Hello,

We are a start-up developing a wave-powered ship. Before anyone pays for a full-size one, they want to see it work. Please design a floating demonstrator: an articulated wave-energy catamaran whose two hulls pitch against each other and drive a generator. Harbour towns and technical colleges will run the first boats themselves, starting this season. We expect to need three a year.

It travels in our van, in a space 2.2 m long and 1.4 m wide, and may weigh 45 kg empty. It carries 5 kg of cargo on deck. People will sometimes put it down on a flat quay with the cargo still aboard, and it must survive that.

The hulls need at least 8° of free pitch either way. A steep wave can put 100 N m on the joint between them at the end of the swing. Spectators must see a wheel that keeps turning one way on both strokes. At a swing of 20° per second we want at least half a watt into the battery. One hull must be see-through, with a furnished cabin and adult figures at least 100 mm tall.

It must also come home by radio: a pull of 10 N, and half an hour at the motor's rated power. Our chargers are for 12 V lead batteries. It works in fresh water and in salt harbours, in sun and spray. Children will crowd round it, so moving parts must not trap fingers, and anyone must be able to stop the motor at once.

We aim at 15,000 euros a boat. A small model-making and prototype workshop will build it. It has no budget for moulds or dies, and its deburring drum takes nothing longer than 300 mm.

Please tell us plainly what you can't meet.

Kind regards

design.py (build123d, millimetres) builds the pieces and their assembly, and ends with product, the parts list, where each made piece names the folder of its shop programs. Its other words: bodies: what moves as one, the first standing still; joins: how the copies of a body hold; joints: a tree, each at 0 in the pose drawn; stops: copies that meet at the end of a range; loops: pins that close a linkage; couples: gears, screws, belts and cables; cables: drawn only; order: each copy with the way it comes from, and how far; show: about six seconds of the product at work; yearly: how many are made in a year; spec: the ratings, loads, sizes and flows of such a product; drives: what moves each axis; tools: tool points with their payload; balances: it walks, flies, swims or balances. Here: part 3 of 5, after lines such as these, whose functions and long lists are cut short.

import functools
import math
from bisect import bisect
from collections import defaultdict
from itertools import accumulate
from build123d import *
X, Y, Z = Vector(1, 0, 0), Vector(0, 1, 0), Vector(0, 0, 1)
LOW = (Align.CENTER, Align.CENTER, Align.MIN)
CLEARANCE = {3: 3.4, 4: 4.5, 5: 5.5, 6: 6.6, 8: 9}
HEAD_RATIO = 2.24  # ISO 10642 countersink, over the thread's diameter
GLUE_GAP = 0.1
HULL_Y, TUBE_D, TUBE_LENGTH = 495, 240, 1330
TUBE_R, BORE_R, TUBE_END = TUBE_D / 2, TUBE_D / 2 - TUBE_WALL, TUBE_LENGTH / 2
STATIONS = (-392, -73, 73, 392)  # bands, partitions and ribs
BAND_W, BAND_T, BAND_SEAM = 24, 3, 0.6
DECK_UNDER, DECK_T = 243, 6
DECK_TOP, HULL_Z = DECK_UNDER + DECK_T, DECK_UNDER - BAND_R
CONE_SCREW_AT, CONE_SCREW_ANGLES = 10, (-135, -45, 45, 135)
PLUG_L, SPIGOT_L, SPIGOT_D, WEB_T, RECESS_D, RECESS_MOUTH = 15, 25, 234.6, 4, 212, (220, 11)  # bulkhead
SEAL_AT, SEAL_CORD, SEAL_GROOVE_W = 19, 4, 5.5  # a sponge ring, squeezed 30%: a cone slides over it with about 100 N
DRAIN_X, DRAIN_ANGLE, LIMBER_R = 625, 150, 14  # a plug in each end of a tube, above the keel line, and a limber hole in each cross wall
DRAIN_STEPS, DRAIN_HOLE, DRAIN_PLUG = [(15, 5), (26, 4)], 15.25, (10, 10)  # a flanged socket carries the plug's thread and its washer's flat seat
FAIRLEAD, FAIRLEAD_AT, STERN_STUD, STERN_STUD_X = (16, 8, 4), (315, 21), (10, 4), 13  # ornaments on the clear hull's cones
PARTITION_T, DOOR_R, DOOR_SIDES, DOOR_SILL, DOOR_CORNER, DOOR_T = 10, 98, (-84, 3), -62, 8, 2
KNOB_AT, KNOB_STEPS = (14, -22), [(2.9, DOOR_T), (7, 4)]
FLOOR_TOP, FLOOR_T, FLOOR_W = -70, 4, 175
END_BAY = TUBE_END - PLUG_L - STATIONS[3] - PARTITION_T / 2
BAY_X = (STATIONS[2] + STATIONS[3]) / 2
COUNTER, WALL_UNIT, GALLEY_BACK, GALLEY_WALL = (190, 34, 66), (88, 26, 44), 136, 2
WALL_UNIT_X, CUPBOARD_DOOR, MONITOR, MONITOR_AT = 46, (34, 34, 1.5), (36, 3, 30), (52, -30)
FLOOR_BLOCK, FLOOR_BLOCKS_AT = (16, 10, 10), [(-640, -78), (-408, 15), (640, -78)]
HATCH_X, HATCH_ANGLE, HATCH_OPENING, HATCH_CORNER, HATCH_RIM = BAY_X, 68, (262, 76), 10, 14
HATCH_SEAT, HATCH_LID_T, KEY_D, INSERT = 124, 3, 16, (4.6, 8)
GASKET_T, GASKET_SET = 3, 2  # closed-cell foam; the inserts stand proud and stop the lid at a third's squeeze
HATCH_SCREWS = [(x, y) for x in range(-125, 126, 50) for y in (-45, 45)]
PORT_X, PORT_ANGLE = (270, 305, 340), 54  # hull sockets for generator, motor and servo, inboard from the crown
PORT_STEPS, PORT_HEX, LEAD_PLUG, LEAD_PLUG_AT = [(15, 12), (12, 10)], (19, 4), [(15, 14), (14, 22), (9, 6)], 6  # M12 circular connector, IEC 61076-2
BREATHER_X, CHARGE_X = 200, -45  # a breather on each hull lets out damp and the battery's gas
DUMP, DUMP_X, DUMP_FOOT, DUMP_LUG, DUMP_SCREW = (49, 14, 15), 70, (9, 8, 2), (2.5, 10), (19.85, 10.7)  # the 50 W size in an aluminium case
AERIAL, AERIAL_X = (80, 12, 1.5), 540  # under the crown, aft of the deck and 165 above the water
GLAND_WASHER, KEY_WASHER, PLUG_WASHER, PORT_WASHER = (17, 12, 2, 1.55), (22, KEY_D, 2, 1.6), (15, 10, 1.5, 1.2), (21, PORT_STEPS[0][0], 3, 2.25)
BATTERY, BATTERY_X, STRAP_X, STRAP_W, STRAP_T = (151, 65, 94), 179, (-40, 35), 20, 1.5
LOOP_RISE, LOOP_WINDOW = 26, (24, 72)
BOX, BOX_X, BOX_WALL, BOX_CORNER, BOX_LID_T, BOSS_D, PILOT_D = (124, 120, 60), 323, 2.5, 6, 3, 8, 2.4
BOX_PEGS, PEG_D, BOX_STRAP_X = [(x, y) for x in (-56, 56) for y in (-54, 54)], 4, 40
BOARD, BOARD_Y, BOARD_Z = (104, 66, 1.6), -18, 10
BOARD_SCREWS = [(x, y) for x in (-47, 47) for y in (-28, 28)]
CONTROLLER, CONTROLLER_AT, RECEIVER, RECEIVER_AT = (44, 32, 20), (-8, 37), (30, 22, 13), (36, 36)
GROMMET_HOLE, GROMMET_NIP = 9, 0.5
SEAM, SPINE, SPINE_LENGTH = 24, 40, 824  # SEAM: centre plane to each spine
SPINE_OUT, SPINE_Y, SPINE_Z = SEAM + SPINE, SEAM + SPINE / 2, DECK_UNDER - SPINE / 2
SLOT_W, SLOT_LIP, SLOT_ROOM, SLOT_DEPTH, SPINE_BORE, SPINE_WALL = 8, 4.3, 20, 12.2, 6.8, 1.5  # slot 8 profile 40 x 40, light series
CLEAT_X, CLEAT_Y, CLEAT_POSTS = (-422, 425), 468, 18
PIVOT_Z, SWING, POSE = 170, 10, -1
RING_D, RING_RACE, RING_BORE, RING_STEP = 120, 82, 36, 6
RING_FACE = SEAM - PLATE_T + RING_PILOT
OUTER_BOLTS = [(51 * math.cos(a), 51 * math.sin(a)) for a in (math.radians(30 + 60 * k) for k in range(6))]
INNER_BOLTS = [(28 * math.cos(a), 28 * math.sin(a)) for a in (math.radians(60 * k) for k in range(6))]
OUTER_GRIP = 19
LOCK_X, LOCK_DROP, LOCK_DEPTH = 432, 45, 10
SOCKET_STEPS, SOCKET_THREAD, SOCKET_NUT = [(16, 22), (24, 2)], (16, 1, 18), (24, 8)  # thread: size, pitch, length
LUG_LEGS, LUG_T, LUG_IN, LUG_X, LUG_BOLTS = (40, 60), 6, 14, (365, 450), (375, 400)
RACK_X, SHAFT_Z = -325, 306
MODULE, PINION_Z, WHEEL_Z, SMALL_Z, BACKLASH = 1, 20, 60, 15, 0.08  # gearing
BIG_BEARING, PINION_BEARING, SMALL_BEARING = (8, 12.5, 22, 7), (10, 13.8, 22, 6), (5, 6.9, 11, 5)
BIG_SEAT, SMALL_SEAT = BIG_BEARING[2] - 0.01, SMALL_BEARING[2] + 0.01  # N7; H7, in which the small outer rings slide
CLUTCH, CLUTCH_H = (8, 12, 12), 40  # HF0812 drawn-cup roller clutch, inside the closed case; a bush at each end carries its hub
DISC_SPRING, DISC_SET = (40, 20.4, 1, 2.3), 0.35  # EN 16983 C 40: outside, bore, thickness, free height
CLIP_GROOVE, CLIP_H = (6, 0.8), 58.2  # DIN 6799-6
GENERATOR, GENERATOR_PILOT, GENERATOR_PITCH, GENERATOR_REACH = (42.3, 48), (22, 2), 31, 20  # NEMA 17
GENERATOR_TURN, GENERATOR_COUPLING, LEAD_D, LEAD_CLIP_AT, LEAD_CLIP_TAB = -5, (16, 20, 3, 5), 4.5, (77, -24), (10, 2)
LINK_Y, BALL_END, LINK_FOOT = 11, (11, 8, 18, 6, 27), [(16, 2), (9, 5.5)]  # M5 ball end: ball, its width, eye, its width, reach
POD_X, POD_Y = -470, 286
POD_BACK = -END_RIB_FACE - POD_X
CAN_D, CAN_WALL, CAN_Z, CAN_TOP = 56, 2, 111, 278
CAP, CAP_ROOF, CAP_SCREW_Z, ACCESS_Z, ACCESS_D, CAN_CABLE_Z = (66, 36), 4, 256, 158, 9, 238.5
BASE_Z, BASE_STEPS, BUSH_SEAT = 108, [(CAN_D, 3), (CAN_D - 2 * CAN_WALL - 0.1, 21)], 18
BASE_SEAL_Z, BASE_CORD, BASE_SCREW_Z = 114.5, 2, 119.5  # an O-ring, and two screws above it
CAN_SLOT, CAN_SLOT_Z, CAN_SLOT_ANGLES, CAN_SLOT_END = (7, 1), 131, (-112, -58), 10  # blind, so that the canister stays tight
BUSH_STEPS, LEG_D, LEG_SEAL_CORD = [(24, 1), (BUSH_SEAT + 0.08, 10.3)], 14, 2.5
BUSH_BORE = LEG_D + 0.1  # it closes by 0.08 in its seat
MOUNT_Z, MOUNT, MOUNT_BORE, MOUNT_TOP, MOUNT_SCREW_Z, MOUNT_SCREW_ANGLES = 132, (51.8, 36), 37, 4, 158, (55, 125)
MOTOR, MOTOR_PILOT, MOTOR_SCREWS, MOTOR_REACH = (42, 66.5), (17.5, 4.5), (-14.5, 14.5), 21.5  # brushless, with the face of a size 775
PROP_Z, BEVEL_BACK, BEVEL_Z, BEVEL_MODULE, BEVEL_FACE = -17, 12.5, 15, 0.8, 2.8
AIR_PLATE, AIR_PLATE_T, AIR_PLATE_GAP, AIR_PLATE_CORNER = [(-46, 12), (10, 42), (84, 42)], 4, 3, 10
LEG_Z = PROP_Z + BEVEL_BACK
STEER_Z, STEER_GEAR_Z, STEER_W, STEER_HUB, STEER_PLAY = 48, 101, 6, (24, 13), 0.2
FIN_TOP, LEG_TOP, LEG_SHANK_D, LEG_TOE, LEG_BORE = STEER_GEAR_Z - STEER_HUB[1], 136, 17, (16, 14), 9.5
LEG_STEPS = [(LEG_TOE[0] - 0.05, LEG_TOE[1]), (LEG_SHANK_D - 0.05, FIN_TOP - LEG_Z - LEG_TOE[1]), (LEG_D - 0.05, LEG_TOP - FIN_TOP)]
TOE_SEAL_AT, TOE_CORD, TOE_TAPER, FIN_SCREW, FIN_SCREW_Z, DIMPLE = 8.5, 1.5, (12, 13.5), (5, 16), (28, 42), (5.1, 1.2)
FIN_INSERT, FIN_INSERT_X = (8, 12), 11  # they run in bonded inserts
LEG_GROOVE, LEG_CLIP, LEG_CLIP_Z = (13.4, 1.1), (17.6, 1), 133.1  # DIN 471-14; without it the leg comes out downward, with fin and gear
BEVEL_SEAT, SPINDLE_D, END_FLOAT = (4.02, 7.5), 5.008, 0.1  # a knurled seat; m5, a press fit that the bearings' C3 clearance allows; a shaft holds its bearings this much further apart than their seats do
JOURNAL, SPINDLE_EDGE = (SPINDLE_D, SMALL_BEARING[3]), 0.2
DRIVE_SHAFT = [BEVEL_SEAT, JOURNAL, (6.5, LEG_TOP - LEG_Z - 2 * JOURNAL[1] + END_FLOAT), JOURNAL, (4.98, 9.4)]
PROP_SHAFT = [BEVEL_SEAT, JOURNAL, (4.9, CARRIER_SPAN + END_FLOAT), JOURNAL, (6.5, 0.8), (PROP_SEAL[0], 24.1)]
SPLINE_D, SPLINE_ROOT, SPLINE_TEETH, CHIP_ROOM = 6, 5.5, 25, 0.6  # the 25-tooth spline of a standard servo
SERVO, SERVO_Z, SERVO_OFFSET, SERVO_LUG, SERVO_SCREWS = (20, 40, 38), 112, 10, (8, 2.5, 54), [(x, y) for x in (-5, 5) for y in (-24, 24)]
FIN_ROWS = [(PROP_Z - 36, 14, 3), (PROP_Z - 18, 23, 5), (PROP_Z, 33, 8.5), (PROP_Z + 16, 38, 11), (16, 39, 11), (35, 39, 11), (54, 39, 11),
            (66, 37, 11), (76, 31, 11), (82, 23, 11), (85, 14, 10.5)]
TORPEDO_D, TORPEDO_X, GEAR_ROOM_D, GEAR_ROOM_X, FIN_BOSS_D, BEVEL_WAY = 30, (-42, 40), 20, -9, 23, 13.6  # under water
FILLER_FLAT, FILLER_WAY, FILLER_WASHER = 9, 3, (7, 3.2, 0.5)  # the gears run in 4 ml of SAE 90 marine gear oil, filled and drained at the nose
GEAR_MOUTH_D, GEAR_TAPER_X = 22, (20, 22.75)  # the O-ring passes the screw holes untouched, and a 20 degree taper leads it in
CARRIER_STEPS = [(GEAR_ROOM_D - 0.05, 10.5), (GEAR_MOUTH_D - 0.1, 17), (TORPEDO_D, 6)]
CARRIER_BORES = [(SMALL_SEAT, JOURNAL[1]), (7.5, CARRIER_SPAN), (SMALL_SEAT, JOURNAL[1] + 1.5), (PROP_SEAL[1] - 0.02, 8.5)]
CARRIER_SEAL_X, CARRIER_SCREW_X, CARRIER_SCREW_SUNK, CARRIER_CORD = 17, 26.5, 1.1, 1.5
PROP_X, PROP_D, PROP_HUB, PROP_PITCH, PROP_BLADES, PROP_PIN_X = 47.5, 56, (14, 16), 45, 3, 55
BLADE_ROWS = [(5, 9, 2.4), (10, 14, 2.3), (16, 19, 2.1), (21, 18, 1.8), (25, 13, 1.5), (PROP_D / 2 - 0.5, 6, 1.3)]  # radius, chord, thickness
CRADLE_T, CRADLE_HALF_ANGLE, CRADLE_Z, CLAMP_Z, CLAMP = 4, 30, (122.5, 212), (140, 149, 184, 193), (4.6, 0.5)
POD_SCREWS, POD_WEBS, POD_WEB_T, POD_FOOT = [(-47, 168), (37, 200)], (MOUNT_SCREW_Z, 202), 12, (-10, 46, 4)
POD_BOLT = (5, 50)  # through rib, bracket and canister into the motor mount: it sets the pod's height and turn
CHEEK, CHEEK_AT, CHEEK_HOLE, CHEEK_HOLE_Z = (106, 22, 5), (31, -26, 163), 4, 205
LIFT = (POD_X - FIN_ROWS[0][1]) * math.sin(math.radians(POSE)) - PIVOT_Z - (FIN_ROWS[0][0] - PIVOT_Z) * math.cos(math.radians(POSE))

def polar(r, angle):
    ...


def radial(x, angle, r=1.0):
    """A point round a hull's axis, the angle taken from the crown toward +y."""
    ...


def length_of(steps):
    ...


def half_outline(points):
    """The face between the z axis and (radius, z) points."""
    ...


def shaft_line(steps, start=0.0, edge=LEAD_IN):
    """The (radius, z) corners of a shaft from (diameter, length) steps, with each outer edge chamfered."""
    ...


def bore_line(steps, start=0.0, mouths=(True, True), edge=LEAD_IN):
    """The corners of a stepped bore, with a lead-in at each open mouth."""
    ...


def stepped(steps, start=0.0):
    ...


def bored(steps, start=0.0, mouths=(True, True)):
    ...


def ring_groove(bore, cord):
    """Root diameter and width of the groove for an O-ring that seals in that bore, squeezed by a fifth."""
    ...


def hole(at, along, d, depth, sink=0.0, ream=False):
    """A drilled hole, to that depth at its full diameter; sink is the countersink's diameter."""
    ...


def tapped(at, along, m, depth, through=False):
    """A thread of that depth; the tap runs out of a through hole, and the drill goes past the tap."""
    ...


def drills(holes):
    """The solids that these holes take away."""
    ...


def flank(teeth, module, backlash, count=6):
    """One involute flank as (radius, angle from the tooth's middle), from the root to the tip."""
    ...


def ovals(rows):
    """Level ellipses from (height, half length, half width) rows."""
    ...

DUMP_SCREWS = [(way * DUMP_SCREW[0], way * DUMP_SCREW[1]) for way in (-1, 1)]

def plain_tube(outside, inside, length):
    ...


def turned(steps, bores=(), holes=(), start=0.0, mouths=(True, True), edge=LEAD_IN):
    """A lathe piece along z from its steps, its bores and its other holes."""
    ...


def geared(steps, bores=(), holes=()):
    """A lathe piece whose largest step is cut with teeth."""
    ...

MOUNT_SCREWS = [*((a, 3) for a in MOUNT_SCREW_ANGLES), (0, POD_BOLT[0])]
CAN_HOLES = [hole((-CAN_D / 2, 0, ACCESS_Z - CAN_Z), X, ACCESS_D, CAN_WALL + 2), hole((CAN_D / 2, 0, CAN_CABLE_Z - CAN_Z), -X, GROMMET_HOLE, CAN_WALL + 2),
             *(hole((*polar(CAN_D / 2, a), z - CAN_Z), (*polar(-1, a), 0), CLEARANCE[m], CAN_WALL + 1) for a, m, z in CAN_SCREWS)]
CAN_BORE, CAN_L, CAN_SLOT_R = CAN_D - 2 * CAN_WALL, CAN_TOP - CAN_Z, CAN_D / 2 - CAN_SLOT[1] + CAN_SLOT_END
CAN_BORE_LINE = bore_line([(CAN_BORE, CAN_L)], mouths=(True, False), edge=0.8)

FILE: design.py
def make_canister():
    """Its lower mouth leads the base's O-ring in."""
    (first, last), width = CAN_SLOT_ANGLES, CAN_SLOT[0]
    with BuildPart() as can:
        Cylinder(CAN_D / 2, CAN_L, align=LOW)
        revolve(half_outline(CAN_BORE_LINE), Axis.Z, mode=Mode.SUBTRACT)
        with BuildSketch(Plane.XY.offset(CAN_SLOT_Z - CAN_Z)):
            with BuildLine(mode=Mode.PRIVATE):
                middle = CenterArc((0, 0), CAN_SLOT_R, first, last - first)
            SlotArc(middle, 2 * CAN_SLOT_END)
        extrude(amount=width / 2, both=True, mode=Mode.SUBTRACT)
        add(drills(CAN_HOLES), mode=Mode.SUBTRACT)
    return can.part


CAP_Z = CAN_TOP + CAP_ROOF - CAP[1]
CAP_LINE, CAP_ROOM = shaft_line([CAP], edge=1.5), bore_line([(CAN_D + 0.3, CAP[1] - CAP_ROOF)], mouths=(True, False))
CAP_HOLES = [tapped((0, CAP[0] / 2, CAP_SCREW_Z - CAP_Z), -Y, 4, 5, through=True)]


def make_pod_cap():
    with BuildPart() as cap:
        revolve(half_outline(CAP_LINE), Axis.Z)
        revolve(half_outline(CAP_ROOM), Axis.Z, mode=Mode.SUBTRACT)
        add(drills(CAP_HOLES), mode=Mode.SUBTRACT)
    return cap.part


BASE_L, BASE_GROOVE = length_of(BASE_STEPS), ring_groove(CAN_BORE, BASE_CORD)
BASE_HOLES = [tapped((*polar(BASE_STEPS[1][0] / 2, a), BASE_SCREW_Z - BASE_Z), (*polar(-1, a), 0), 3, 8) for a in MOUNT_SCREW_ANGLES]


def grooved(blank, grooves):
    """A lathe piece with grooves (root diameter, width, middle)."""
    with BuildPart() as piece:
        add(blank)
        with BuildSketch(Plane.XZ):
            for root, width, middle in grooves:
                with Locations((root / 2, middle)):
                    Rectangle(3, width, align=(Align.MIN, Align.CENTER))
        revolve(axis=Axis.Z, mode=Mode.SUBTRACT)
    return piece.part


def make_pod_base():
    """With its two screws out and the coupling loosened through the side hole, it leaves the canister downward with the whole leg."""
    return grooved(turned(BASE_STEPS, [(BUSH_SEAT, BASE_L)], BASE_HOLES), [(*BASE_GROOVE, BASE_SEAL_Z - BASE_Z)])


def make_leg_bush():
    return turned(BUSH_STEPS, [(BUSH_BORE, length_of(BUSH_STEPS))])


MOUNT_BORES = [(MOUNT_BORE, MOUNT[1] - MOUNT_TOP), (MOTOR_PILOT[0], MOUNT_TOP)]
MOUNT_HOLES = [*(tapped((*polar(MOUNT[0] / 2, a), MOUNT_SCREW_Z - MOUNT_Z), (*polar(-1, a), 0), m, (MOUNT[0] - MOUNT_BORE) / 2, through=True) for a, m in MOUNT_SCREWS),
               *(hole((0, y, MOUNT[1]), -Z, CLEARANCE[4], MOUNT_TOP + 1) for y in MOTOR_SCREWS),
               hole((-MOUNT[0] / 2, 0, ACCESS_Z - MOUNT_Z), X, ACCESS_D + 2, 11)]


def make_motor_mount():
    """It lifts out of the canister with the motor, once the coupling is loosened through the side hole."""
    return turned([MOUNT], MOUNT_BORES, MOUNT_HOLES)


LEG_SEAT = (SMALL_SEAT, SMALL_BEARING[3])
LEG_BORES = [LEG_SEAT, (LEG_BORE, length_of(LEG_STEPS) - 2 * LEG_SEAT[1]), LEG_SEAT]
LEG_GROOVES = [(*ring_groove(LEG_TOE[0], TOE_CORD), TOE_SEAL_AT), (*LEG_GROOVE, LEG_CLIP_Z - LEG_Z + LEG_GROOVE[1] / 2)]
LEG_DIMPLES = [hole((LEG_STEPS[1][0] / 2, 0, z - LEG_Z), -X, *DIMPLE) for z in FIN_SCREW_Z]


def make_leg():
    return grooved(turned(LEG_STEPS, LEG_BORES, LEG_DIMPLES), LEG_GROOVES)


STEER_TIP = (STEER_Z + 2) * MODULE
LEG_GEAR_STEPS, SERVO_GEAR_STEPS = [STEER_HUB, (STEER_TIP, STEER_W)], [(STEER_TIP, STEER_W)]
LEG_GEAR_HOLES = [tapped((0, STEER_HUB[0] / 2, 6), -Y, 4, 5.4, through=True)]
SERVO_GEAR_BORES = [(CLEARANCE[3], 2), (SPLINE_ROOT, STEER_W - 2)]
SOCKET_FLOOR = SERVO_GEAR_BORES[0][1] + CHIP_ROOM


def spline_points(play=0.0):
    return [tuple(Vector(((SPLINE_D, SPLINE_ROOT + 0.02)[k % 2] - play) / 2, 0).rotate(Axis.Z, 180 * k / SPLINE_TEETH))[:2] for k in range(2 * SPLINE_TEETH)]


def make_leg_gear():
    return geared(LEG_GEAR_STEPS, [(LEG_D, length_of(LEG_GEAR_STEPS))], LEG_GEAR_HOLES)


def make_servo_gear():
    blank = geared(SERVO_GEAR_STEPS, SERVO_GEAR_BORES)
    with BuildPart() as gear:
        add(blank)
        with BuildSketch(Plane.XY.offset(SOCKET_FLOOR)):
            Polygon(*spline_points(), align=None)
        extrude(amount=STEER_W, mode=Mode.SUBTRACT)
    return gear.part


def make_drive_shaft():
    return turned(DRIVE_SHAFT, edge=SPINDLE_EDGE)


SHAFT_TIP = BEVEL_BACK - BEVEL_SEAT[1]  # from the bevel pair's apex to each shaft's end
PROP_SHAFT_HOLES = [hole((2.5, 0, PROP_PIN_X - SHAFT_TIP), -X, 2, 7, ream=True)]


def make_propeller_shaft():
    return turned(PROP_SHAFT, holes=PROP_SHAFT_HOLES, edge=SPINDLE_EDGE)


CARRIER_GROOVE = ring_groove(GEAR_ROOM_D, CARRIER_CORD)
CARRIER_HOLES = [tapped((way * CARRIER_STEPS[1][0] / 2, 0, CARRIER_SCREW_X - BEVEL_BACK), -way * X, 3, 3.75) for way in (-1, 1)]


def make_carrier():
    return grooved(turned(CARRIER_STEPS, CARRIER_BORES, CARRIER_HOLES), [(*CARRIER_GROOVE, CARRIER_SEAL_X - BEVEL_BACK)])


FIN_BOSS_TOP = FIN_TOP - 0.5
FIN_SEATS = [hole((0, 0, FIN_BOSS_TOP), -Z, LEG_SHANK_D, FIN_BOSS_TOP - LEG_Z - TOE_TAPER[1] - 0.5, ream=True),
             hole((0, 0, FIN_BOSS_TOP), -Z, LEG_TOE[0], FIN_BOSS_TOP - LEG_Z - 1, ream=True),
             hole((TORPEDO_X[1], 0, PROP_Z), -X, GEAR_ROOM_D, TORPEDO_X[1] - BEVEL_BACK + 2, ream=True)]


def make_fin():
    """Fin, air plate, gear case and skeg in one piece. The leg stands on a ledge and the carrier against the tail, which sets the bevel gears."""
    nose, tail, r = *TORPEDO_X, TORPEDO_D / 2
    filler = bore_line([(INSERT[0] + 2 * GLUE_GAP, INSERT[1]), (FILLER_WAY, GEAR_ROOM_X - nose - INSERT[1])], nose, (False, False))
    room = [*filler, (GEAR_ROOM_D / 2, GEAR_ROOM_X), (GEAR_ROOM_D / 2, GEAR_TAPER_X[0]),
            *bore_line([(GEAR_MOUTH_D, tail - GEAR_TAPER_X[1])], GEAR_TAPER_X[1], (False, True))]
    socket = [*bore_line([(BEVEL_WAY, BEVEL_BACK), (LEG_TOE[0], TOE_TAPER[0])], PROP_Z, (False, False)),
              *bore_line([(LEG_SHANK_D, FIN_BOSS_TOP - LEG_Z - TOE_TAPER[1])], LEG_Z + TOE_TAPER[1], (False, True))]
    with BuildPart() as fin:
        loft(ovals(FIN_ROWS))
        with BuildSketch(Plane.XY.offset(PROP_Z)):
            with BuildLine():
                Spline((nose, FILLER_FLAT / 2), (nose + 9, 0.72 * r), (nose + 30, r), tangents=[(1, 1.2), (1, 0)])
                Polyline((nose + 30, r), (tail, r), (tail, 0), (nose, 0), (nose, FILLER_FLAT / 2))
            make_face()
        revolve(axis=Axis((0, 0, PROP_Z), X))
        with BuildSketch(Plane.XY.offset(PROP_Z + PROP_D / 2 + AIR_PLATE_GAP)) as plate:
            Polygon(*((x, -y) for x, y in AIR_PLATE), *AIR_PLATE[::-1], align=None)
            fillet(plate.vertices(), AIR_PLATE_CORNER)
        extrude(amount=AIR_PLATE_T)
        with Locations((0, 0, FIN_BOSS_TOP - 14)):
            Cylinder(FIN_BOSS_D / 2, 14, align=LOW)
        revolve(half_outline(socket), Axis.Z, mode=Mode.SUBTRACT)
        revolve(Plane.YZ.shift_origin((0, 0, PROP_Z)) * half_outline(room), Axis((0, 0, PROP_Z), X), mode=Mode.SUBTRACT)
        sink = HEAD_RATIO * 3 + 2 * CARRIER_SCREW_SUNK
        add(drills([hole((CARRIER_SCREW_X, way * r, PROP_Z), -way * Y, CLEARANCE[3], 5, sink) for way in (-1, 1)]), mode=Mode.SUBTRACT)
        for start, d in ((0, CLEARANCE[FIN_SCREW[0]]), (FIN_INSERT_X, FIN_INSERT[0] + 2 * GLUE_GAP)):
            with BuildSketch(Plane.YZ.offset(start)), Locations(*((0, z) for z in FIN_SCREW_Z)):
                Circle(d / 2)
            extrude(amount=tail - start, mode=Mode.SUBTRACT)
    return fin.part

def make_propeller():
    """Three blades of constant pitch about z"""
    d, length = PROP_HUB
    sections = [Face(Wire(Edge.make_ellipse(chord / 2, thick / 2, Plane((0, r, length / 2), x_dir=Vector(-2 * math.pi * r, 0, PROP_PITCH), z_dir=Y))))
                for r, chord, thick in BLADE_ROWS]
    blade = Solid.make_loft([section.outer_wire() for section in sections])
    with BuildPart() as propeller:
        Cylinder(d / 2, length + d / 2, align=LOW)
        fillet(propeller.edges().sort_by(Axis.Z)[-1], d / 2 - 1)
        with PolarLocations(0.001, PROP_BLADES):
            add(blade)
        Cylinder(2.6, length - 1, align=LOW, mode=Mode.SUBTRACT)
        with Locations((0, 0, PROP_PIN_X - PROP_X)):
            Cylinder(1.05, d + 6, rotation=(0, 90, 0), mode=Mode.SUBTRACT)
    return propeller.part


SERVO_X = STEER_Z * MODULE + STEER_PLAY
SHELF_Z = SERVO_Z + SERVO_LUG[0] + SERVO_LUG[1]


def make_pod_bracket():
    """Cradle, servo shelf, side cheek and the foot that is screwed to the rib; the origin is on the steering axis."""
    (inboard, outboard, foot), ear = POD_FOOT, POD_SCREWS[0]
    webs = [(SHELF_Z, 8, 40), *((z - POD_WEB_T / 2, POD_WEB_T, 16) for z in POD_WEBS)]
    with BuildPart() as bracket:
        with BuildSketch(Plane.XZ.rotated((0, 0, -CRADLE_HALF_ANGLE))), Locations((CAN_D / 2 - 1, CRADLE_Z[0])):
            Rectangle(CRADLE_T + 1, CRADLE_Z[1] - CRADLE_Z[0], align=Align.MIN)
        revolve(axis=Axis.Z, revolution_arc=2 * CRADLE_HALF_ANGLE)
        for z, thickness, side in webs:
            with BuildSketch(Plane.XY.offset(z)):
                Polygon((22, -28), (42, -28), (POD_BACK - foot, inboard), (POD_BACK - foot, side), (22, side), align=None)
            extrude(amount=thickness)
        with BuildSketch(Plane.XZ.offset(-CHEEK_AT[1])):
            with Locations((CHEEK_AT[0], CHEEK_AT[2])):
                SlotOverall(*CHEEK[:2], rotation=90)
            with Locations((CHEEK_AT[0], CHEEK_HOLE_Z)):
                Circle(CHEEK_HOLE / 2, mode=Mode.SUBTRACT)
        extrude(amount=CHEEK[2])
        with BuildSketch(Plane.YZ.offset(POD_BACK)):
            with Locations((inboard, SHELF_Z)):
                Rectangle(outboard - inboard, CRADLE_Z[1] - SHELF_Z, align=Align.MIN)
            with Locations((ear[0] - 11, ear[1])):
                RectangleRounded(11 - ear[0], 22, 2, align=(Align.MIN, Align.CENTER))
            with Locations(*POD_SCREWS):
                Circle(CLEARANCE[4] / 2, mode=Mode.SUBTRACT)
        extrude(amount=-foot)
        with BuildSketch(Plane.YZ), Locations((0, MOUNT_SCREW_Z)):
            Circle(CLEARANCE[POD_BOLT[0]] / 2)
        extrude(amount=POD_BACK, mode=Mode.SUBTRACT)
        Cylinder(CAN_D / 2, CAN_TOP, align=LOW, mode=Mode.SUBTRACT)
        with Locations((SERVO_X, SERVO_OFFSET, SHELF_Z)):
            Box(SERVO[0] + 0.3, SERVO[1] + 0.6, 10, align=LOW, mode=Mode.SUBTRACT)
            with Locations(*SERVO_SCREWS):
                Cylinder(PILOT_D / 2, 10, align=LOW, mode=Mode.SUBTRACT)
    return bracket.part


# ================================================================ bought parts
def screw(head, m, length, socket, top):
    """head: its (radius, z) outline; socket: across flats."""
    with BuildPart() as part:
        revolve(half_outline([(0.38 * m, -length), (m / 2, 0.12 * m - length), *head]), Axis.Z)
        with BuildSketch(Plane.XY.offset(top)):
            RegularPolygon(socket / 2, 6, major_radius=False)
        extrude(amount=-0.4 * m, mode=Mode.SUBTRACT)
    return part.part


def make_cap_screw(m, length):
    r, socket = {3: (2.75, 2.5), 4: (3.5, 3), 5: (4.25, 4), 6: (5, 5), 8: (6.5, 6)}[m]
    return screw([(m / 2, 0), (r, 0), (r, 0.9 * m), (0.9 * r, m)], m, length, socket, m)


def make_button_screw(m, length):
    r, socket, high = *{3: (2.85, 2), 4: (3.8, 2.5), 5: (4.75, 3), 6: (5.25, 4)}[m], 0.55 * m
    return screw([(m / 2, 0), (r, 0), (r, 0.15 * high), (0.85 * r, 0.5 * high), (0.48 * r, high)], m, length, socket, high)


def make_sunk_screw(m, length):
    return screw([(m / 2, -0.62 * m), (HEAD_RATIO * m / 2, 0)], m, length, {3: 2, 4: 2.5}[m], 0)


def make_set_screw(m, length):
    return screw([(m / 2, 0)], m, length, m / 2, 0)


def make_tapping_screw(d, length):
    with BuildPart() as part:
        revolve(half_outline([(0.1 * d, -length), (d / 2, 0.8 * d - length), (d / 2, 0), (0.95 * d, 0), (0.95 * d, 0.48 * d), (0.62 * d, 0.82 * d)]), Axis.Z)
    return part.part


def make_nut(m, flats, height):
    with BuildPart() as nut:
        with BuildSketch():
            RegularPolygon(flats / 2, 6, major_radius=False)
            Circle(m / 2, mode=Mode.SUBTRACT)
        extrude(amount=height)
    return nut.part


def make_rod(d, length, start=0.0):
    return turned([(d, length)], start=start)


def make_disc_spring():
    """At its free height, with its rim up."""
    outside, bore, thickness, height = DISC_SPRING
    with BuildPart() as spring:
        with BuildSketch(Plane.XZ):
            Polygon((bore / 2, 0), (outside / 2, height - thickness), (outside / 2, height), (bore / 2, thickness), align=None)
        revolve(axis=Axis.Z)
    return spring.part


def make_circlip():
    outside, thickness = LEG_CLIP
    with BuildPart() as clip:
        with BuildSketch():
            Circle(outside / 2)
            with Locations((outside / 2 - 0.2, 0)), GridLocations(0, 5, 1, 2):
                Circle(2)
                Circle(0.85, mode=Mode.SUBTRACT)
            Circle(LEG_GROOVE[0] / 2, mode=Mode.SUBTRACT)
            Rectangle(outside, 1.6, align=(Align.MIN, Align.CENTER), mode=Mode.SUBTRACT)
        extrude(amount=thickness)
    return clip.part


def make_insert():
    return plain_tube(INSERT[0], 3, INSERT[1])


def make_washer():
    return plain_tube(10, 5.3, 1)


def make_e_clip():
    with BuildPart() as clip:
        with BuildSketch():
            Circle(6)
            Circle(CLIP_GROOVE[0] / 2, mode=Mode.SUBTRACT)
            Rectangle(7, 5.2, align=(Align.MIN, Align.CENTER), mode=Mode.SUBTRACT)
        extrude(amount=0.7)
    return clip.part


NUT_SPAN = (2.8, 10.3)  # below the profile's face


def make_slot_nut(m):
    """The origin is in the profile's face, z points out of it, and x runs along the slot."""
    half = [(3.9, -NUT_SPAN[0]), (3.9, -SLOT_LIP), (6.8, -SLOT_LIP), (6.8, -7), (5, -NUT_SPAN[1])]
    with BuildPart() as nut:
        with BuildSketch(Plane.YZ):
            Polygon(*half[::-1], *((-y, z) for y, z in half), align=None)
        extrude(amount=10, both=True)
        Cylinder(m / 2, 30, mode=Mode.SUBTRACT)
    return nut.part


def make_o_ring(bore, cord):
    with BuildPart() as ring:
        Torus((bore + cord) / 2, cord / 2)
    return ring.part


def make_bearing_inner(size):
    return turned([(size[1], size[3])], [(size[0], size[3])])


def make_bearing_outer(size):
    return turned([size[2:]], [(size[1] + 0.1, size[3])], mouths=(False, False))


def make_lip_seal(shaft, outside, width):
    with BuildPart() as seal:
        revolve(stepped([(outside, width)]), Axis.Z)
        revolve(bored([(shaft + 1.5, width - 1), (shaft, 1)], mouths=(False, False)), Axis.Z, mode=Mode.SUBTRACT)
    return seal.part


def make_clutch():
    return turned([CLUTCH[1:]], [(CLUTCH[0] + 0.04, CLUTCH[2])])


def coupling_holes(size):
    d, length, m, end = size
    return [tapped((d / 2, 0, z), -X, m, d / 2 - 1.5) for z in (end, length - end)]


def make_coupling(size, first, second):
    return turned([size[:2]], [(first, size[1] / 2), (second, size[1] / 2)], coupling_holes(size))


def make_slewing_outer():
    """z runs along the pivot toward the grey half."""
    with BuildPart() as race:
        revolve(stepped([(RING_D, 2 * RING_FACE - RING_STEP)], -RING_FACE), Axis.Z)
        Cylinder(RING_RACE / 2 + 0.05, 2 * RING_FACE, mode=Mode.SUBTRACT)
        with Locations((0, 0, RING_FACE - RING_STEP)), Locations(*OUTER_BOLTS):
            CounterBoreHole(CLEARANCE[6] / 2, 5.5, 2 * RING_FACE - RING_STEP - OUTER_GRIP)
    return race.part


RING_THREADS = [tapped((*at, RING_FACE), -Z, 6, 16) for at in INNER_BOLTS]


def make_slewing_inner():
    length = 2 * RING_FACE - RING_STEP
    return turned([(RING_RACE, length)], [(RING_BORE, length)], RING_THREADS, RING_STEP - RING_FACE)


def make_ball_end_ball():
    with BuildPart() as ball:
        Sphere(BALL_END[0] / 2)
        Box(20, 20, BALL_END[1], mode=Mode.INTERSECT)
        Cylinder(2.52, 20, mode=Mode.SUBTRACT)
    return ball.part


EYE_HOLES = [tapped((BALL_END[4], 0, 0), -X, 5, 14)]


def make_ball_end_eye():
    ball, _, eye, width, reach = BALL_END
    with BuildPart() as end:
        Cylinder(eye / 2, width)
        with BuildSketch(Plane.YZ.offset(7.5)):
            Circle(4.4)
        extrude(amount=reach - 7.5)
        Sphere(ball / 2 + 0.03, mode=Mode.SUBTRACT)
        add(drills(EYE_HOLES), mode=Mode.SUBTRACT)
    return end.part


MOTOR_HOLES = [tapped((x, 0, 0), -Z, 4, 5.5) for x in MOTOR_SCREWS]
GENERATOR_HOLES = [tapped((i * GENERATOR_PITCH / 2, k * GENERATOR_PITCH / 2, 0), -Z, 3, 5) for i in (-1, 1) for k in (-1, 1)]


def rotor_room(length, pilot):
    return bored([(20.1, length - 12), (5.1, 8 + pilot)], 4 - length, (False, False))


def make_motor_stator():
    """Its face is at z = 0."""
    boss, length = (MOTOR_PILOT[0] - 0.04, MOTOR_PILOT[1]), MOTOR[1]
    with BuildPart() as can:
        revolve(stepped([boss, MOTOR, boss], -length - boss[1]), Axis.Z)
        revolve(rotor_room(length, boss[1]), Axis.Z, mode=Mode.SUBTRACT)
        add(drills(MOTOR_HOLES), mode=Mode.SUBTRACT)
    return can.part


def make_generator_stator():
    """Its face is at z = 0."""
    side, length = GENERATOR
    with BuildPart() as stack:
        with BuildSketch() as section:
            Rectangle(side, side)
            chamfer(section.vertices(), 4)
        extrude(amount=-length)
        Cylinder(GENERATOR_PILOT[0] / 2 - 0.02, GENERATOR_PILOT[1], align=LOW)
        revolve(rotor_room(length, GENERATOR_PILOT[1]), Axis.Z, mode=Mode.SUBTRACT)
        add(drills(GENERATOR_HOLES), mode=Mode.SUBTRACT)
    return stack.part


def make_rotor(size, reach):
    return turned([(20, size[1] - 12.2), (5, 8.1 + reach)], start=4.1 - size[1])


def make_servo_case():
    """A standard servo, output down, with the origin on its shaft at the bottom of the case."""
    with BuildPart() as case:
        with Locations((0, SERVO_OFFSET, 0)):
            Box(*SERVO, align=LOW)
            with Locations((0, 0, SERVO_LUG[0])):
                Box(SERVO[0] - 2, SERVO_LUG[2], SERVO_LUG[1], align=LOW)
            with Locations(*SERVO_SCREWS):
                Cylinder(1.8, SERVO[2], align=LOW, mode=Mode.SUBTRACT)
        Cylinder(6.5, 6)
        Cylinder(SPLINE_D / 2 + 0.03, 12, mode=Mode.SUBTRACT)
    return case.part


SERVO_REACH = SERVO_Z - STEER_GEAR_Z - SERVO_GEAR_BORES[0][1]
SERVO_THREAD = [tapped((0, 0, -SERVO_REACH), Z, 3, 7)]


def make_servo_output():
    """Its nose bears on the floor of the gear's socket."""
    nose, splined = CHIP_ROOM + 0.1, 4
    shaft = turned([(SPLINE_ROOT - 0.2, nose + splined), (SPLINE_D, SERVO_REACH + 5.9 - nose - splined)], holes=SERVO_THREAD, start=-SERVO_REACH, edge=0.1)
    with BuildPart() as output:
        add(shaft)
        with BuildSketch(Plane.XY.offset(nose - SERVO_REACH)):
            Polygon(*spline_points(0.04), align=None)
            Circle(SPLINE_ROOT / 2 - 0.5, mode=Mode.SUBTRACT)
        extrude(amount=splined)
    return output.part


def make_bevel_gear():
    """A mitre gear about z with its apex at the origin and a tooth on +x."""
    cone = BEVEL_Z * BEVEL_MODULE / math.sqrt(2)
    side = flank(BEVEL_Z * math.sqrt(2), BEVEL_MODULE, 0.1, 4)
    half = [(r * math.cos(a) - cone, r * math.sin(a)) for r, a in [(side[0][0] - 0.3, side[0][1]), *side[1:]]]
    heel = [Vector((cone + h) / math.sqrt(2), t, (cone - h) / math.sqrt(2)) for h, t in half + [(h, -t) for h, t in half[::-1]]]
    toe, root = 1 - BEVEL_FACE / cone, [(cone + way * 1.25 * BEVEL_MODULE) / math.sqrt(2) for way in (-1, 1)]
    tooth = Solid.make_loft([Wire.make_polygon([p * share for p in heel]) for share in (toe, 1)], ruled=True)
    with BuildPart() as gear:
        revolve(half_outline([(root[0] * toe - 0.1, root[1] * toe - 0.1), (root[0], root[1] - 0.05), (4.5, root[1] + 0.8), (4.5, BEVEL_BACK - 0.5),
                              (3.3, BEVEL_BACK - 0.5), (3.3, BEVEL_BACK)]), Axis.Z)
        for k in range(BEVEL_Z):
            add(Rot(0, 0, 360 * k / BEVEL_Z) * tooth)
        Cylinder(2, 2 * BEVEL_BACK, mode=Mode.SUBTRACT)
    return gear.part


def clamp_outline(extra):
    can, back = CAN_D / 2 + extra, CAN_D / 2 + CRADLE_T + extra
    leave = CRADLE_HALF_ANGLE + math.degrees(math.acos(can / back))
    a, b, c, d = polar(back, -CRADLE_HALF_ANGLE), polar(back, CRADLE_HALF_ANGLE), polar(can, leave), polar(can, -leave)
    return Face(Wire([Edge.make_three_point_arc(a, (back, 0), b), Edge.make_line(b, c), Edge.make_three_point_arc(c, (-can, 0), d), Edge.make_line(d, a)]))


def make_band_clamp():
    with BuildPart() as clamp:
        extrude(clamp_outline(CLAMP[1]), CLAMP[0] / 2, Z, both=True)
        with Locations(Rot(0, 0, -115) * Pos(CAN_D / 2 + 2, 0)):
            Box(4, 8, CLAMP[0] + 1)
        extrude(clamp_outline(0), CLAMP[0], Z, both=True, mode=Mode.SUBTRACT)
    return clamp.part


def make_grommet(wall, bore, d=GROMMET_HOLE + GROMMET_NIP):
    """It sits in a wall from z = 0 down; without a bore it is a blanking plug."""
    with BuildPart() as grommet:
        revolve(stepped([(d + 1.6, 1), (d, wall), (d + 4, 1.5)], -wall - 1), Axis.Z)
        if bore:
            Cylinder(bore / 2, 20, mode=Mode.SUBTRACT)
    return grommet.part


PORT_IN = PORT_STEPS[0][1] - PORT_HEX[1]


def make_hull_socket():
    """The face that bears on its washer is at z = 0."""
    with BuildPart() as socket:
        revolve(stepped(PORT_STEPS, -PORT_IN), Axis.Z)
        with BuildSketch():
            RegularPolygon(PORT_HEX[0] / 2, 6, major_radius=False)
        extrude(amount=PORT_HEX[1])
        Cylinder(PORT_WASHER[0] / 2, 1, align=LOW)
    return socket.part


PLUG_GRIP = length_of(PORT_STEPS) - PORT_IN - LEAD_PLUG_AT


def make_lead_plug():
    return turned(LEAD_PLUG, [(PORT_STEPS[1][0], PLUG_GRIP)], mouths=(True, False))


def make_charge_socket():
    """A panel socket with its screw cap on."""
    return turned([(10, 6), (KEY_D, 14), (KEY_D + 6, 3), (KEY_D + 2, 9)], start=-20)


def make_aerial():
    with BuildPart() as aerial:
        Box(*AERIAL, align=LOW)
    return aerial.part


def make_breather():
    with BuildPart() as plug:
        revolve(stepped([(12, 8), (16, 7)], -8), Axis.Z)
        with BuildSketch():
            RegularPolygon(8.5, 6, major_radius=False)
        extrude(amount=4)
    return plug.part


def make_drain_plug():
    return screw([(5, 0), (7.5, 0), (7.5, 4), (7, 4.5)], *DRAIN_PLUG, 5, 4.5)


def make_lead_clip():
    """A P-clip on z = 0, round a lead that runs along y."""
    reach, tab = LEAD_CLIP_TAB
    with BuildPart() as clip:
        with BuildSketch(Plane.XZ):
            Rectangle(reach + 5, tab, align=(Align.MAX, Align.MIN))
            with Locations((0, LEAD_D / 2 + 1)):
                Circle(LEAD_D / 2 + 1)
                Circle(LEAD_D / 2, mode=Mode.SUBTRACT)
        extrude(amount=4.5, both=True)
        with Locations((-reach, 0, 0)):
            Cylinder(CLEARANCE[4] / 2, 2 * tab, mode=Mode.SUBTRACT)
    return clip.part


def make_grease_cup():
    return turned([(4, 6), (11, 24)], start=-6)


def make_cleat():
    """A double bollard with a cross bar and two M3 studs."""
    with BuildPart() as cleat:
        with BuildSketch():
            SlotOverall(CLEAT_POSTS + 12, 10)
        extrude(amount=2)
        with GridLocations(CLEAT_POSTS, 0, 2, 1):
            Cylinder(2.6, 19, align=LOW)
            with Locations((0, 0, 18)):
                Cylinder(3.6, 2, align=LOW)
            with Locations((0, 0, -10)):
                Cylinder(1.5, 10, align=LOW)
        with Locations((0, 0, 12)):
            Cylinder(1.5, CLEAT_POSTS + 16, rotation=(0, 90, 0))
    return cleat.part


BATTERY_TERMINALS = [(BATTERY[0] / 2 - 12, way * 22) for way in (-1, 1)]


def make_battery():
    with BuildPart() as battery:
        Box(*BATTERY, align=LOW)
        with Locations((0, 0, BATTERY[2])), Locations(*BATTERY_TERMINALS):
            Box(8, 6.3, 5, align=LOW)
    return battery.part


def make_strap(width, height):
    with BuildPart() as strap:
        with BuildSketch(Plane.YZ), Locations((0, (height - FLOOR_T) / 2)):
            RectangleRounded(width + 2 * STRAP_T, height + FLOOR_T + 2 * STRAP_T, STRAP_T)
            Rectangle(width, height + FLOOR_T, mode=Mode.SUBTRACT)
        extrude(amount=STRAP_W / 2, both=True)
    return strap.part


def make_battery_loop():
    """Webbing round the battery's waist, with a bight on top to draw it out by."""
    half, top = BATTERY[1] / 2, BATTERY[2]
    outline = lambda t: [(-half - t, -t), (half + t, -t), (half + t, top + t), (half / 2 + t, top + LOOP_RISE + t), (-half / 2 - t, top + LOOP_RISE + t), (-half - t, top + t)]
    with BuildPart() as loop:
        with BuildSketch(Plane.YZ):
            Polygon(*outline(STRAP_T), align=None)
            Polygon(*outline(0), align=None, mode=Mode.SUBTRACT)
        extrude(amount=STRAP_W / 2, both=True)
    return loop.part


def make_module(size, fins=0):
    """A cased radio-control module with a socket on top."""
    with BuildPart() as module:
        Box(*size, align=LOW)
        if fins:
            with Locations((0, 0, size[2])), GridLocations(size[0] / fins, 0, fins, 1):
                Box(2.5, size[1], 12, mode=Mode.SUBTRACT)
        with Locations((0, 0, size[2] - 7)):
            Box(18, 9, 10, align=LOW)
    return module.part


def make_dump_resistor():
    """A finned case with two feet on z = 0 and a solder lug at each end."""
    (length, width, height), (lug_d, lug_l) = DUMP, DUMP_LUG
    with BuildPart() as resistor:
        Box(*DUMP, align=LOW)
        with Locations((0, 0, height)), GridLocations(0, width / 4, 1, 3):
            Box(length, 1.5, 3, mode=Mode.SUBTRACT)
        with BuildSketch(), Locations(*DUMP_SCREWS):
            Rectangle(*DUMP_FOOT[:2])
            Circle(1.6, mode=Mode.SUBTRACT)
        extrude(amount=DUMP_FOOT[2])
        with Locations((0, 0, height / 2)):
            Cylinder(lug_d / 2, length + 2 * lug_l, rotation=(0, 90, 0))
    return resistor.part


def make_key_switch():
    """A panel switch with its pull-out key in place."""
    with BuildPart() as switch:
        revolve(stepped([(10, 6), (KEY_D, 22), (KEY_D + 6, 3), (9, 5)], -28), Axis.Z)
        with Locations((0, 0, 7)):
            Box(18, 3, 12, align=LOW)
    return switch.part


# ================================================================ where each copy goes, and in what order
CLEAR = Pos(0, 0, LIFT)
GREY = CLEAR * Pos(0, 0, PIVOT_Z) * Rot(0, POSE, 0) * Pos(0, 0, -PIVOT_Z)
FRAME, BODY = {-1: CLEAR, 1: GREY}, {-1: "clear half", 1: "grey half"}
HULL = {side: FRAME[side] * Pos(0, side * HULL_Y, HULL_Z) for side in (-1, 1)}
CASE = CLEAR * Plane((RACK_X, 0, SHAFT_Z), x_dir=X, z_dir=-Y).location
POD = GREY * Pos(POD_X, POD_Y, 0)
TRAY = HULL[1] * Rot(-HATCH_ANGLE, 0, 0)
AERIAL_Z = math.sqrt(BORE_R ** 2 - (AERIAL[1] / 2) ** 2) - AERIAL[2]
HATCH, BOX_FRAME = TRAY * Pos(HATCH_X, 0, HATCH_SEAT), TRAY * Pos(BOX_X, 0, FLOOR_TOP)
SCREW_STANDARD = {"Cap": "ISO4762", "Button": "ISO7380", "Sunk": "ISO10642", "Set": "ISO4026"}

places, bodies, joins, fasteners, groups = defaultdict(list), {"clear half": []}, [], {}, []


def aim(at, z=Z, x=None):
    return Plane(Vector(at), x_dir=x, z_dir=z).location


def point(frame, *at):
    return [round(v, 3) for v in (frame * Pos(Vector(*at))).position]


def way(frame, along):
    return [round(v, 6) for v in (frame * Pos(Vector(along).normalized())).position - frame.position]


def fit(piece, place, body="clear half"):
    """Places a copy and gives its name."""
    places[piece].append(place)
    bodies.setdefault(body, []).append(name := f"{piece}-{len(places[piece])}")
    return name


def put(copies, frame=None, along=None, travel=0):
    step = {"put": [copies] if isinstance(copies, str) else list(copies)}
    return {**step, "from": way(frame, along), "travel": travel} if travel else step


def group(name, steps, frame, along, travel):
    """Builds these steps aside, then brings them in as one."""
    groups.append(name)
    name = f"{name} {groups.count(name)}"
    return [{"group": name, "steps": steps}, put(f"@{name}", frame, along, travel)]


def join(how, host, *guests):
    joins.extend([guest, host, how] for guest in guests)


def screws(kind, m, length, frame, spots, out, body="clear half"):
    """Screws whose heads bear at these spots and look toward out.

    In metal they are set with medium thread locker, and through a hull's wall they are bedded in sealant
    """
    piece = f"{kind} screw M{m}x{length}"
    fasteners[piece] = f"{SCREW_STANDARD[kind]} M{m}x{length}"
    return put([fit(piece, frame * aim(at, out), body) for at in spots], frame, out, length + 1)


def tapping_screws(frame, spots, out):
    return put([fit("Tapping screw", frame * aim(at, out), "grey half") for at in spots], frame, out, 11)


def bearing(size, place, housing, housing_body, shaft_body, out, travel=8):
    """A bearing with its outer ring tight in a housing; gives the step and the inner ring."""
    outer, inner = fit(f"Bearing {size} outer", place, housing_body), fit(f"Bearing {size} inner", place, shaft_body)
    join("press", housing, outer)
    return put([outer, inner], place, out, travel), inner


def spindle_bearing(place, shaft, body, out, travel):
    """A 685, pressed on its shaft by the inner ring; the outer ring slides in its seat."""
    outer, inner = fit("Bearing 685 outer", place, "leg"), fit("Bearing 685 inner", place, body)
    join("press", shaft, inner)
    return put([outer, inner], place, out, travel)


def coupling_screw(size, place, k, shaft, body):
    m = size[2]
    return screws("Set", m, m + 2, place, [(shaft / 2 + m + 2, 0, coupling_holes(size)[k]["at"].Z)], X, body)


def meshing(angle, at, teeth, other_at, other_teeth):
    """The angle of a gear that meshes with one standing at that angle."""
    toward = math.degrees(math.atan2(other_at[1] - at[1], other_at[0] - at[0]))
    return toward + 180 + 180 / other_teeth + (toward - angle) * teeth / other_teeth


def cabin():
    hull, floor_z = HULL[-1], FLOOR_TOP - FLOOR_T
    walls = [fit("Partition", hull * aim((x - PARTITION_T / 2, 0, 0), X, Y)) for x in STATIONS]
    end_x = STATIONS[3] + (PARTITION_T + END_BAY) / 2
    floors = [fit("End floor", hull * Rot(0, 0, 180) * Pos(end_x, 0, floor_z)), fit("Galley floor", hull * Pos(-BAY_X, 0, floor_z)),
              fit("Middle floor", hull * Pos(0, 0, floor_z)), fit("Cabin floor", hull * Pos(BAY_X, 0, floor_z)), fit("End floor", hull * Pos(end_x, 0, floor_z))]
    steps = [put(floors[0])]
    for k, (x, wall) in enumerate(zip(STATIONS, walls)):
        face = x - PARTITION_T / 2
        door, knob = fit("Door", hull * aim((face - DOOR_T, 0, 0), X, Y)), fit("Door knob", hull * aim((face, *KNOB_AT), -X))
        steps += [put(wall, hull, X, 10), put(floors[k + 1], hull, X, 10), put(door, hull, -X, 10), put(knob, hull, -X, 10)]
        join("glue", wall, floors[k], floors[k + 1], door)
        join("glue", door, knob)
    stand = lambda x, y, angle=0: hull * Pos(x, y, FLOOR_TOP) * Rot(0, 0, angle)
    galley_at = stand(-235, 84)
    for piece, place, floor in [("Galley", galley_at, 1), ("Table", stand(-268, 8), 1), ("Chair", stand(-214, -36, -50), 1), ("Captain", stand(-362, -10, -90), 1),
                                ("Locker", stand(15, 55), 2), ("Child", stand(100, 28, -50), 3), ("Dolphin", stand(146, -14, -70), 3), ("Woman", stand(285, 8, -120), 3)]:
        steps.append(put(copy := fit(piece, place), hull, Z, 140))
        join("glue", floors[floor], copy)
    for x, y in FLOOR_BLOCKS_AT:
        steps.append(put(block := fit("Floor block", stand(x, y)), hull, X * x, END_BAY))
        join("glue", floors[-1 if x > 0 else 0], block)
    doors = [fit("Cupboard door", galley_at * aim((WALL_UNIT_X + k * (CUPBOARD_DOOR[0] + 1) / 2, -WALL_UNIT[1], GALLEY_BACK - 20.5), -Y, -k * X)) for k in (-1, 1)]
    girl = fit("Girl", stand(-214, -36, -50))
    join("glue", "Galley-1", *doors)
    join("glue", "Chair-1", girl)
    return steps + [put(doors, hull, -Y, 10), put(girl, hull, Z, 100)], walls


def electrics():
    """The battery and the box are strapped to a tray that faces the hatch; the battery and the box's lid come out through it"""
    hull, body = TRAY, "grey half"
    frames = [fit("Hull frame", HULL[1] * aim((x + PARTITION_T / 2, 0, 0), -X, -Y), body) for x in STATIONS]
    floor = fit("Battery tray", hull * Pos(BAY_X, 0, FLOOR_TOP - FLOOR_T), body)
    battery = fit("Battery", hull * Pos(BATTERY_X, 0, FLOOR_TOP), body)
    shelf = fit("Battery shelf", hull * Pos(BATTERY_X, BATTERY[1] / 2 + STRAP_T, FLOOR_TOP), body)
    loop = fit("Battery loop", hull * Pos(BATTERY_X, 0, FLOOR_TOP), body)
    straps = [fit("Battery strap", hull * Pos(BATTERY_X + x, 0, FLOOR_TOP), body) for x in STRAP_X]
    box, lid = fit("Box", BOX_FRAME, body), fit("Box lid", BOX_FRAME * Pos(0, 0, BOX[2]), body)
    board = fit("Power board", BOX_FRAME * Pos(0, BOARD_Y, BOARD_Z), body)
    modules = [fit(piece, BOX_FRAME * Pos(*at, BOX_WALL), body) for piece, at in (("Speed controller", CONTROLLER_AT), ("Receiver", RECEIVER_AT))]
    box_strap = fit("Box strap", BOX_FRAME * Pos(BOX_STRAP_X, 0, 0), body)
    join("glue", floor, shelf, *frames[2:])
    join("glue", box, *modules)  # double-sided foam tape
    for strap, load in zip([*straps, box_strap], (battery, battery, box)):
        join("tie", strap, load, floor)  # hook and loop
    join("tie", box_strap, lid)
    join("tie", loop, battery)
    steps = [put(floor), put(frames[2], hull, -X, 10), put(frames[3], hull, X, 10), put([shelf, box], hull, Z, 100),
             *group("battery", [put(battery), {"put": [loop], "in_place": "tied"}], hull, Z, 100), {"put": straps, "in_place": "tied"},
             put([board, *modules], hull, Z, 60), tapping_screws(BOX_FRAME, [(x, y + BOARD_Y, BOARD_Z + BOARD[2]) for x, y in BOARD_SCREWS], Z),
             put(lid, hull, Z, 10), {"put": [box_strap], "in_place": "tied"}]
    return steps, frames


def on_wall(side, x, angle):
    """A place on a tube's skin, at that angle inboard from the crown."""
    return HULL[side] * aim(radial(x, -side * angle, TUBE_R), radial(0, -side * angle))


def wall_fitting(at, body, washer, size, piece):
    """Something that is screwed in on a rubber washer"""
    return [put(fit(washer, at, body), at, Z, 5), put(fit(piece, at * Pos(0, 0, size[3]), body), at, Z, 12)]


def drain(side, x, tube):
    at, (_, spigot), (_, flange) = on_wall(side, x, DRAIN_ANGLE) * Pos(0, 0, GLUE_GAP), *DRAIN_STEPS
    join("glue", tube, socket := fit("Drain socket", at * Pos(0, 0, -spigot), BODY[side]))
    return [put(socket, at, Z, 8), *wall_fitting(at * Pos(0, 0, flange), BODY[side], "Plug washer", PLUG_WASHER, "Drain plug")]


def hatch(tube):
    """Hatch, stop key, charging socket, dump resistor, hull sockets and aerial"""
    body, lid_z = "grey half", GASKET_SET
    frame, gasket, lid = fit("Hatch frame", HATCH, body), fit("Hatch gasket", HATCH, body), fit("Hatch lid", HATCH * Pos(0, 0, lid_z), body)
    on_lid = [put(lid)]
    for piece, x in (("Key switch", 0), ("Charge socket", CHARGE_X)):
        at = HATCH * Pos(x, 0, lid_z + HATCH_LID_T)
        on_lid += [put(fit("Key washer", at, body), HATCH, Z, 5), put(fit(piece, at * Pos(0, 0, KEY_WASHER[3]), body), HATCH, Z, 30),
                   put(fit("Panel nut", HATCH * Pos(x, 0, lid_z - 3), body), HATCH, -Z, 30)]
    under = HATCH * aim((DUMP_X, 0, lid_z), -Z, X)  # on heat paste, with its screws in thread sealant
    on_lid += [put(fit("Dump resistor", under, body), under, Z, 10), screws("Button", 3, 5, under, [(*at, DUMP_FOOT[2]) for at in DUMP_SCREWS], Z, body)]
    inserts = [fit("Thread insert", HATCH * Pos(*at, lid_z - INSERT[1]), body) for at in HATCH_SCREWS]
    aerial = fit("Aerial", HULL[1] * Pos(AERIAL_X, 0, AERIAL_Z), body)
    join("glue", frame, tube, *inserts)
    join("glue", tube, aerial)
    steps = [put(aerial, HULL[1], -Z, 10), put(frame, HATCH, Z, 30), put(inserts, HATCH, Z, 10), put(gasket, HATCH, Z, 10), *group("hatch lid", on_lid, HATCH, Z, 35),
             screws("Button", 3, 10, HATCH, [(*at, lid_z + HATCH_LID_T) for at in HATCH_SCREWS], Z, body)]
    for x in PORT_X:
        at = on_wall(1, x, PORT_ANGLE)
        steps += [*wall_fitting(at, body, "Socket washer", PORT_WASHER, "Hull socket"),
                  put(fit("Lead plug", at * Pos(0, 0, PORT_WASHER[3] + LEAD_PLUG_AT), body), at, Z, 10)]
    return steps


def hull_end(side, end, tube):
    body, at = BODY[side], HULL[side] * Rot(0, 0, 180 * (end == "Bow")) * Pos(TUBE_END, 0, 0)
    disc = at * aim((0, 0, 0), X, Y)
    band, bulkhead = fit("End band", at * Pos(-BAND_W / 2, 0, 0), body), fit("Bulkhead" if side > 0 else "Door bulkhead", disc, body)
    seal = fit("Cone O ring", disc * Pos(0, 0, SEAL_AT), body)
    bottom, top = fit(f"{end} bottom", at, body), fit(f"{end} top", at, body)
    screen = fit(f"{end} screen" if side < 0 else f"{end} dark screen", at, body)
    join("glue", tube, band, bulkhead)
    join("glue", top, bottom, screen)
    steps = [put(band, at, X, 30), put(bulkhead, at, X, 20), {"put": [seal], "in_place": "opened"}]
    if side < 0:
        steps.append(put(pane := fit("Door pane", disc * Pos(0, 0, WEB_T - PLUG_L)), at, X, 40))
        join("glue", bulkhead, pane)
    cone = [put(bottom), put(top, at, Z, 10), put(screen, at, (0.2, 0, 1), 40)]
    if side < 0:
        ornament = fit("Bow fairlead", at) if end == "Bow" else fit("Stern stud", at * Pos(STERN_STUD_X, 0, TUBE_R))
        join("glue", top, ornament)
        cone.append(put(ornament, at, Z, 10))
    steps += group("cone", cone, at, X, 30)
    return steps + [screws("Sunk", 3, 10, at, [radial(CONE_SCREW_AT, a, TUBE_R)], radial(0, a), body) for a in CONE_SCREW_ANGLES]


def hull(side):
    body, at = BODY[side], HULL[side]
    tube = fit("Clear tube", at) if side < 0 else fit("Grey tube", TRAY, body)
    inside, walls = cabin() if side < 0 else electrics()
    steps = [put(tube), *(put(wall, at, X, TUBE_LENGTH) for wall in walls[:2] if side > 0)]
    steps += group("insert", inside, at, side * X, TUBE_LENGTH if side < 0 else TUBE_END)
    bands = [fit("Frame band" if side < 0 else "Hull strap", at * Rot(0, 0, 180 * (side > 0)) * Pos(-side * x, 0, 0), body) for x in STATIONS]
    steps += [put(bands[k], at, X * STATIONS[k], TUBE_END) for k in (1, 0, 2, 3)]
    join("glue", tube, *bands, *walls)
    steps += wall_fitting(on_wall(side, BREATHER_X, PORT_ANGLE), body, "Gland washer", GLAND_WASHER, "Breather")
    steps += drain(side, -DRAIN_X, tube) + drain(side, DRAIN_X, tube)
    return steps + (hatch(tube) if side > 0 else []) + hull_end(side, "Bow", tube) + hull_end(side, "Stern", tube)


def lock_lug(side):
    """The transport lock's lug under a spine's aft end"""
    body, at, under = BODY[side], FRAME[side], DECK_UNDER - SPINE
    steps = [put(fit("Pin lug" if side < 0 else "Socket lug", at * aim((0, side * LUG_IN, under), -side * X, side * Y), body), at, -Z, 20),
             screws("Cap", 6, 16, at, [(x, side * SPINE_Y, under - LUG_T) for x in LUG_BOLTS], -Z, body)]
    if side > 0:
        steps += [put(fit("Lock socket", at * aim((LOCK_X, LUG_IN + SOCKET_STEPS[0][1], under - LOCK_DROP), -Y), body), at, -Y, 25),
                  put(fit("Socket nut", at * aim((LOCK_X, LUG_IN + LUG_T, under - LOCK_DROP), Y), body), at, Y, 18)]
    return steps
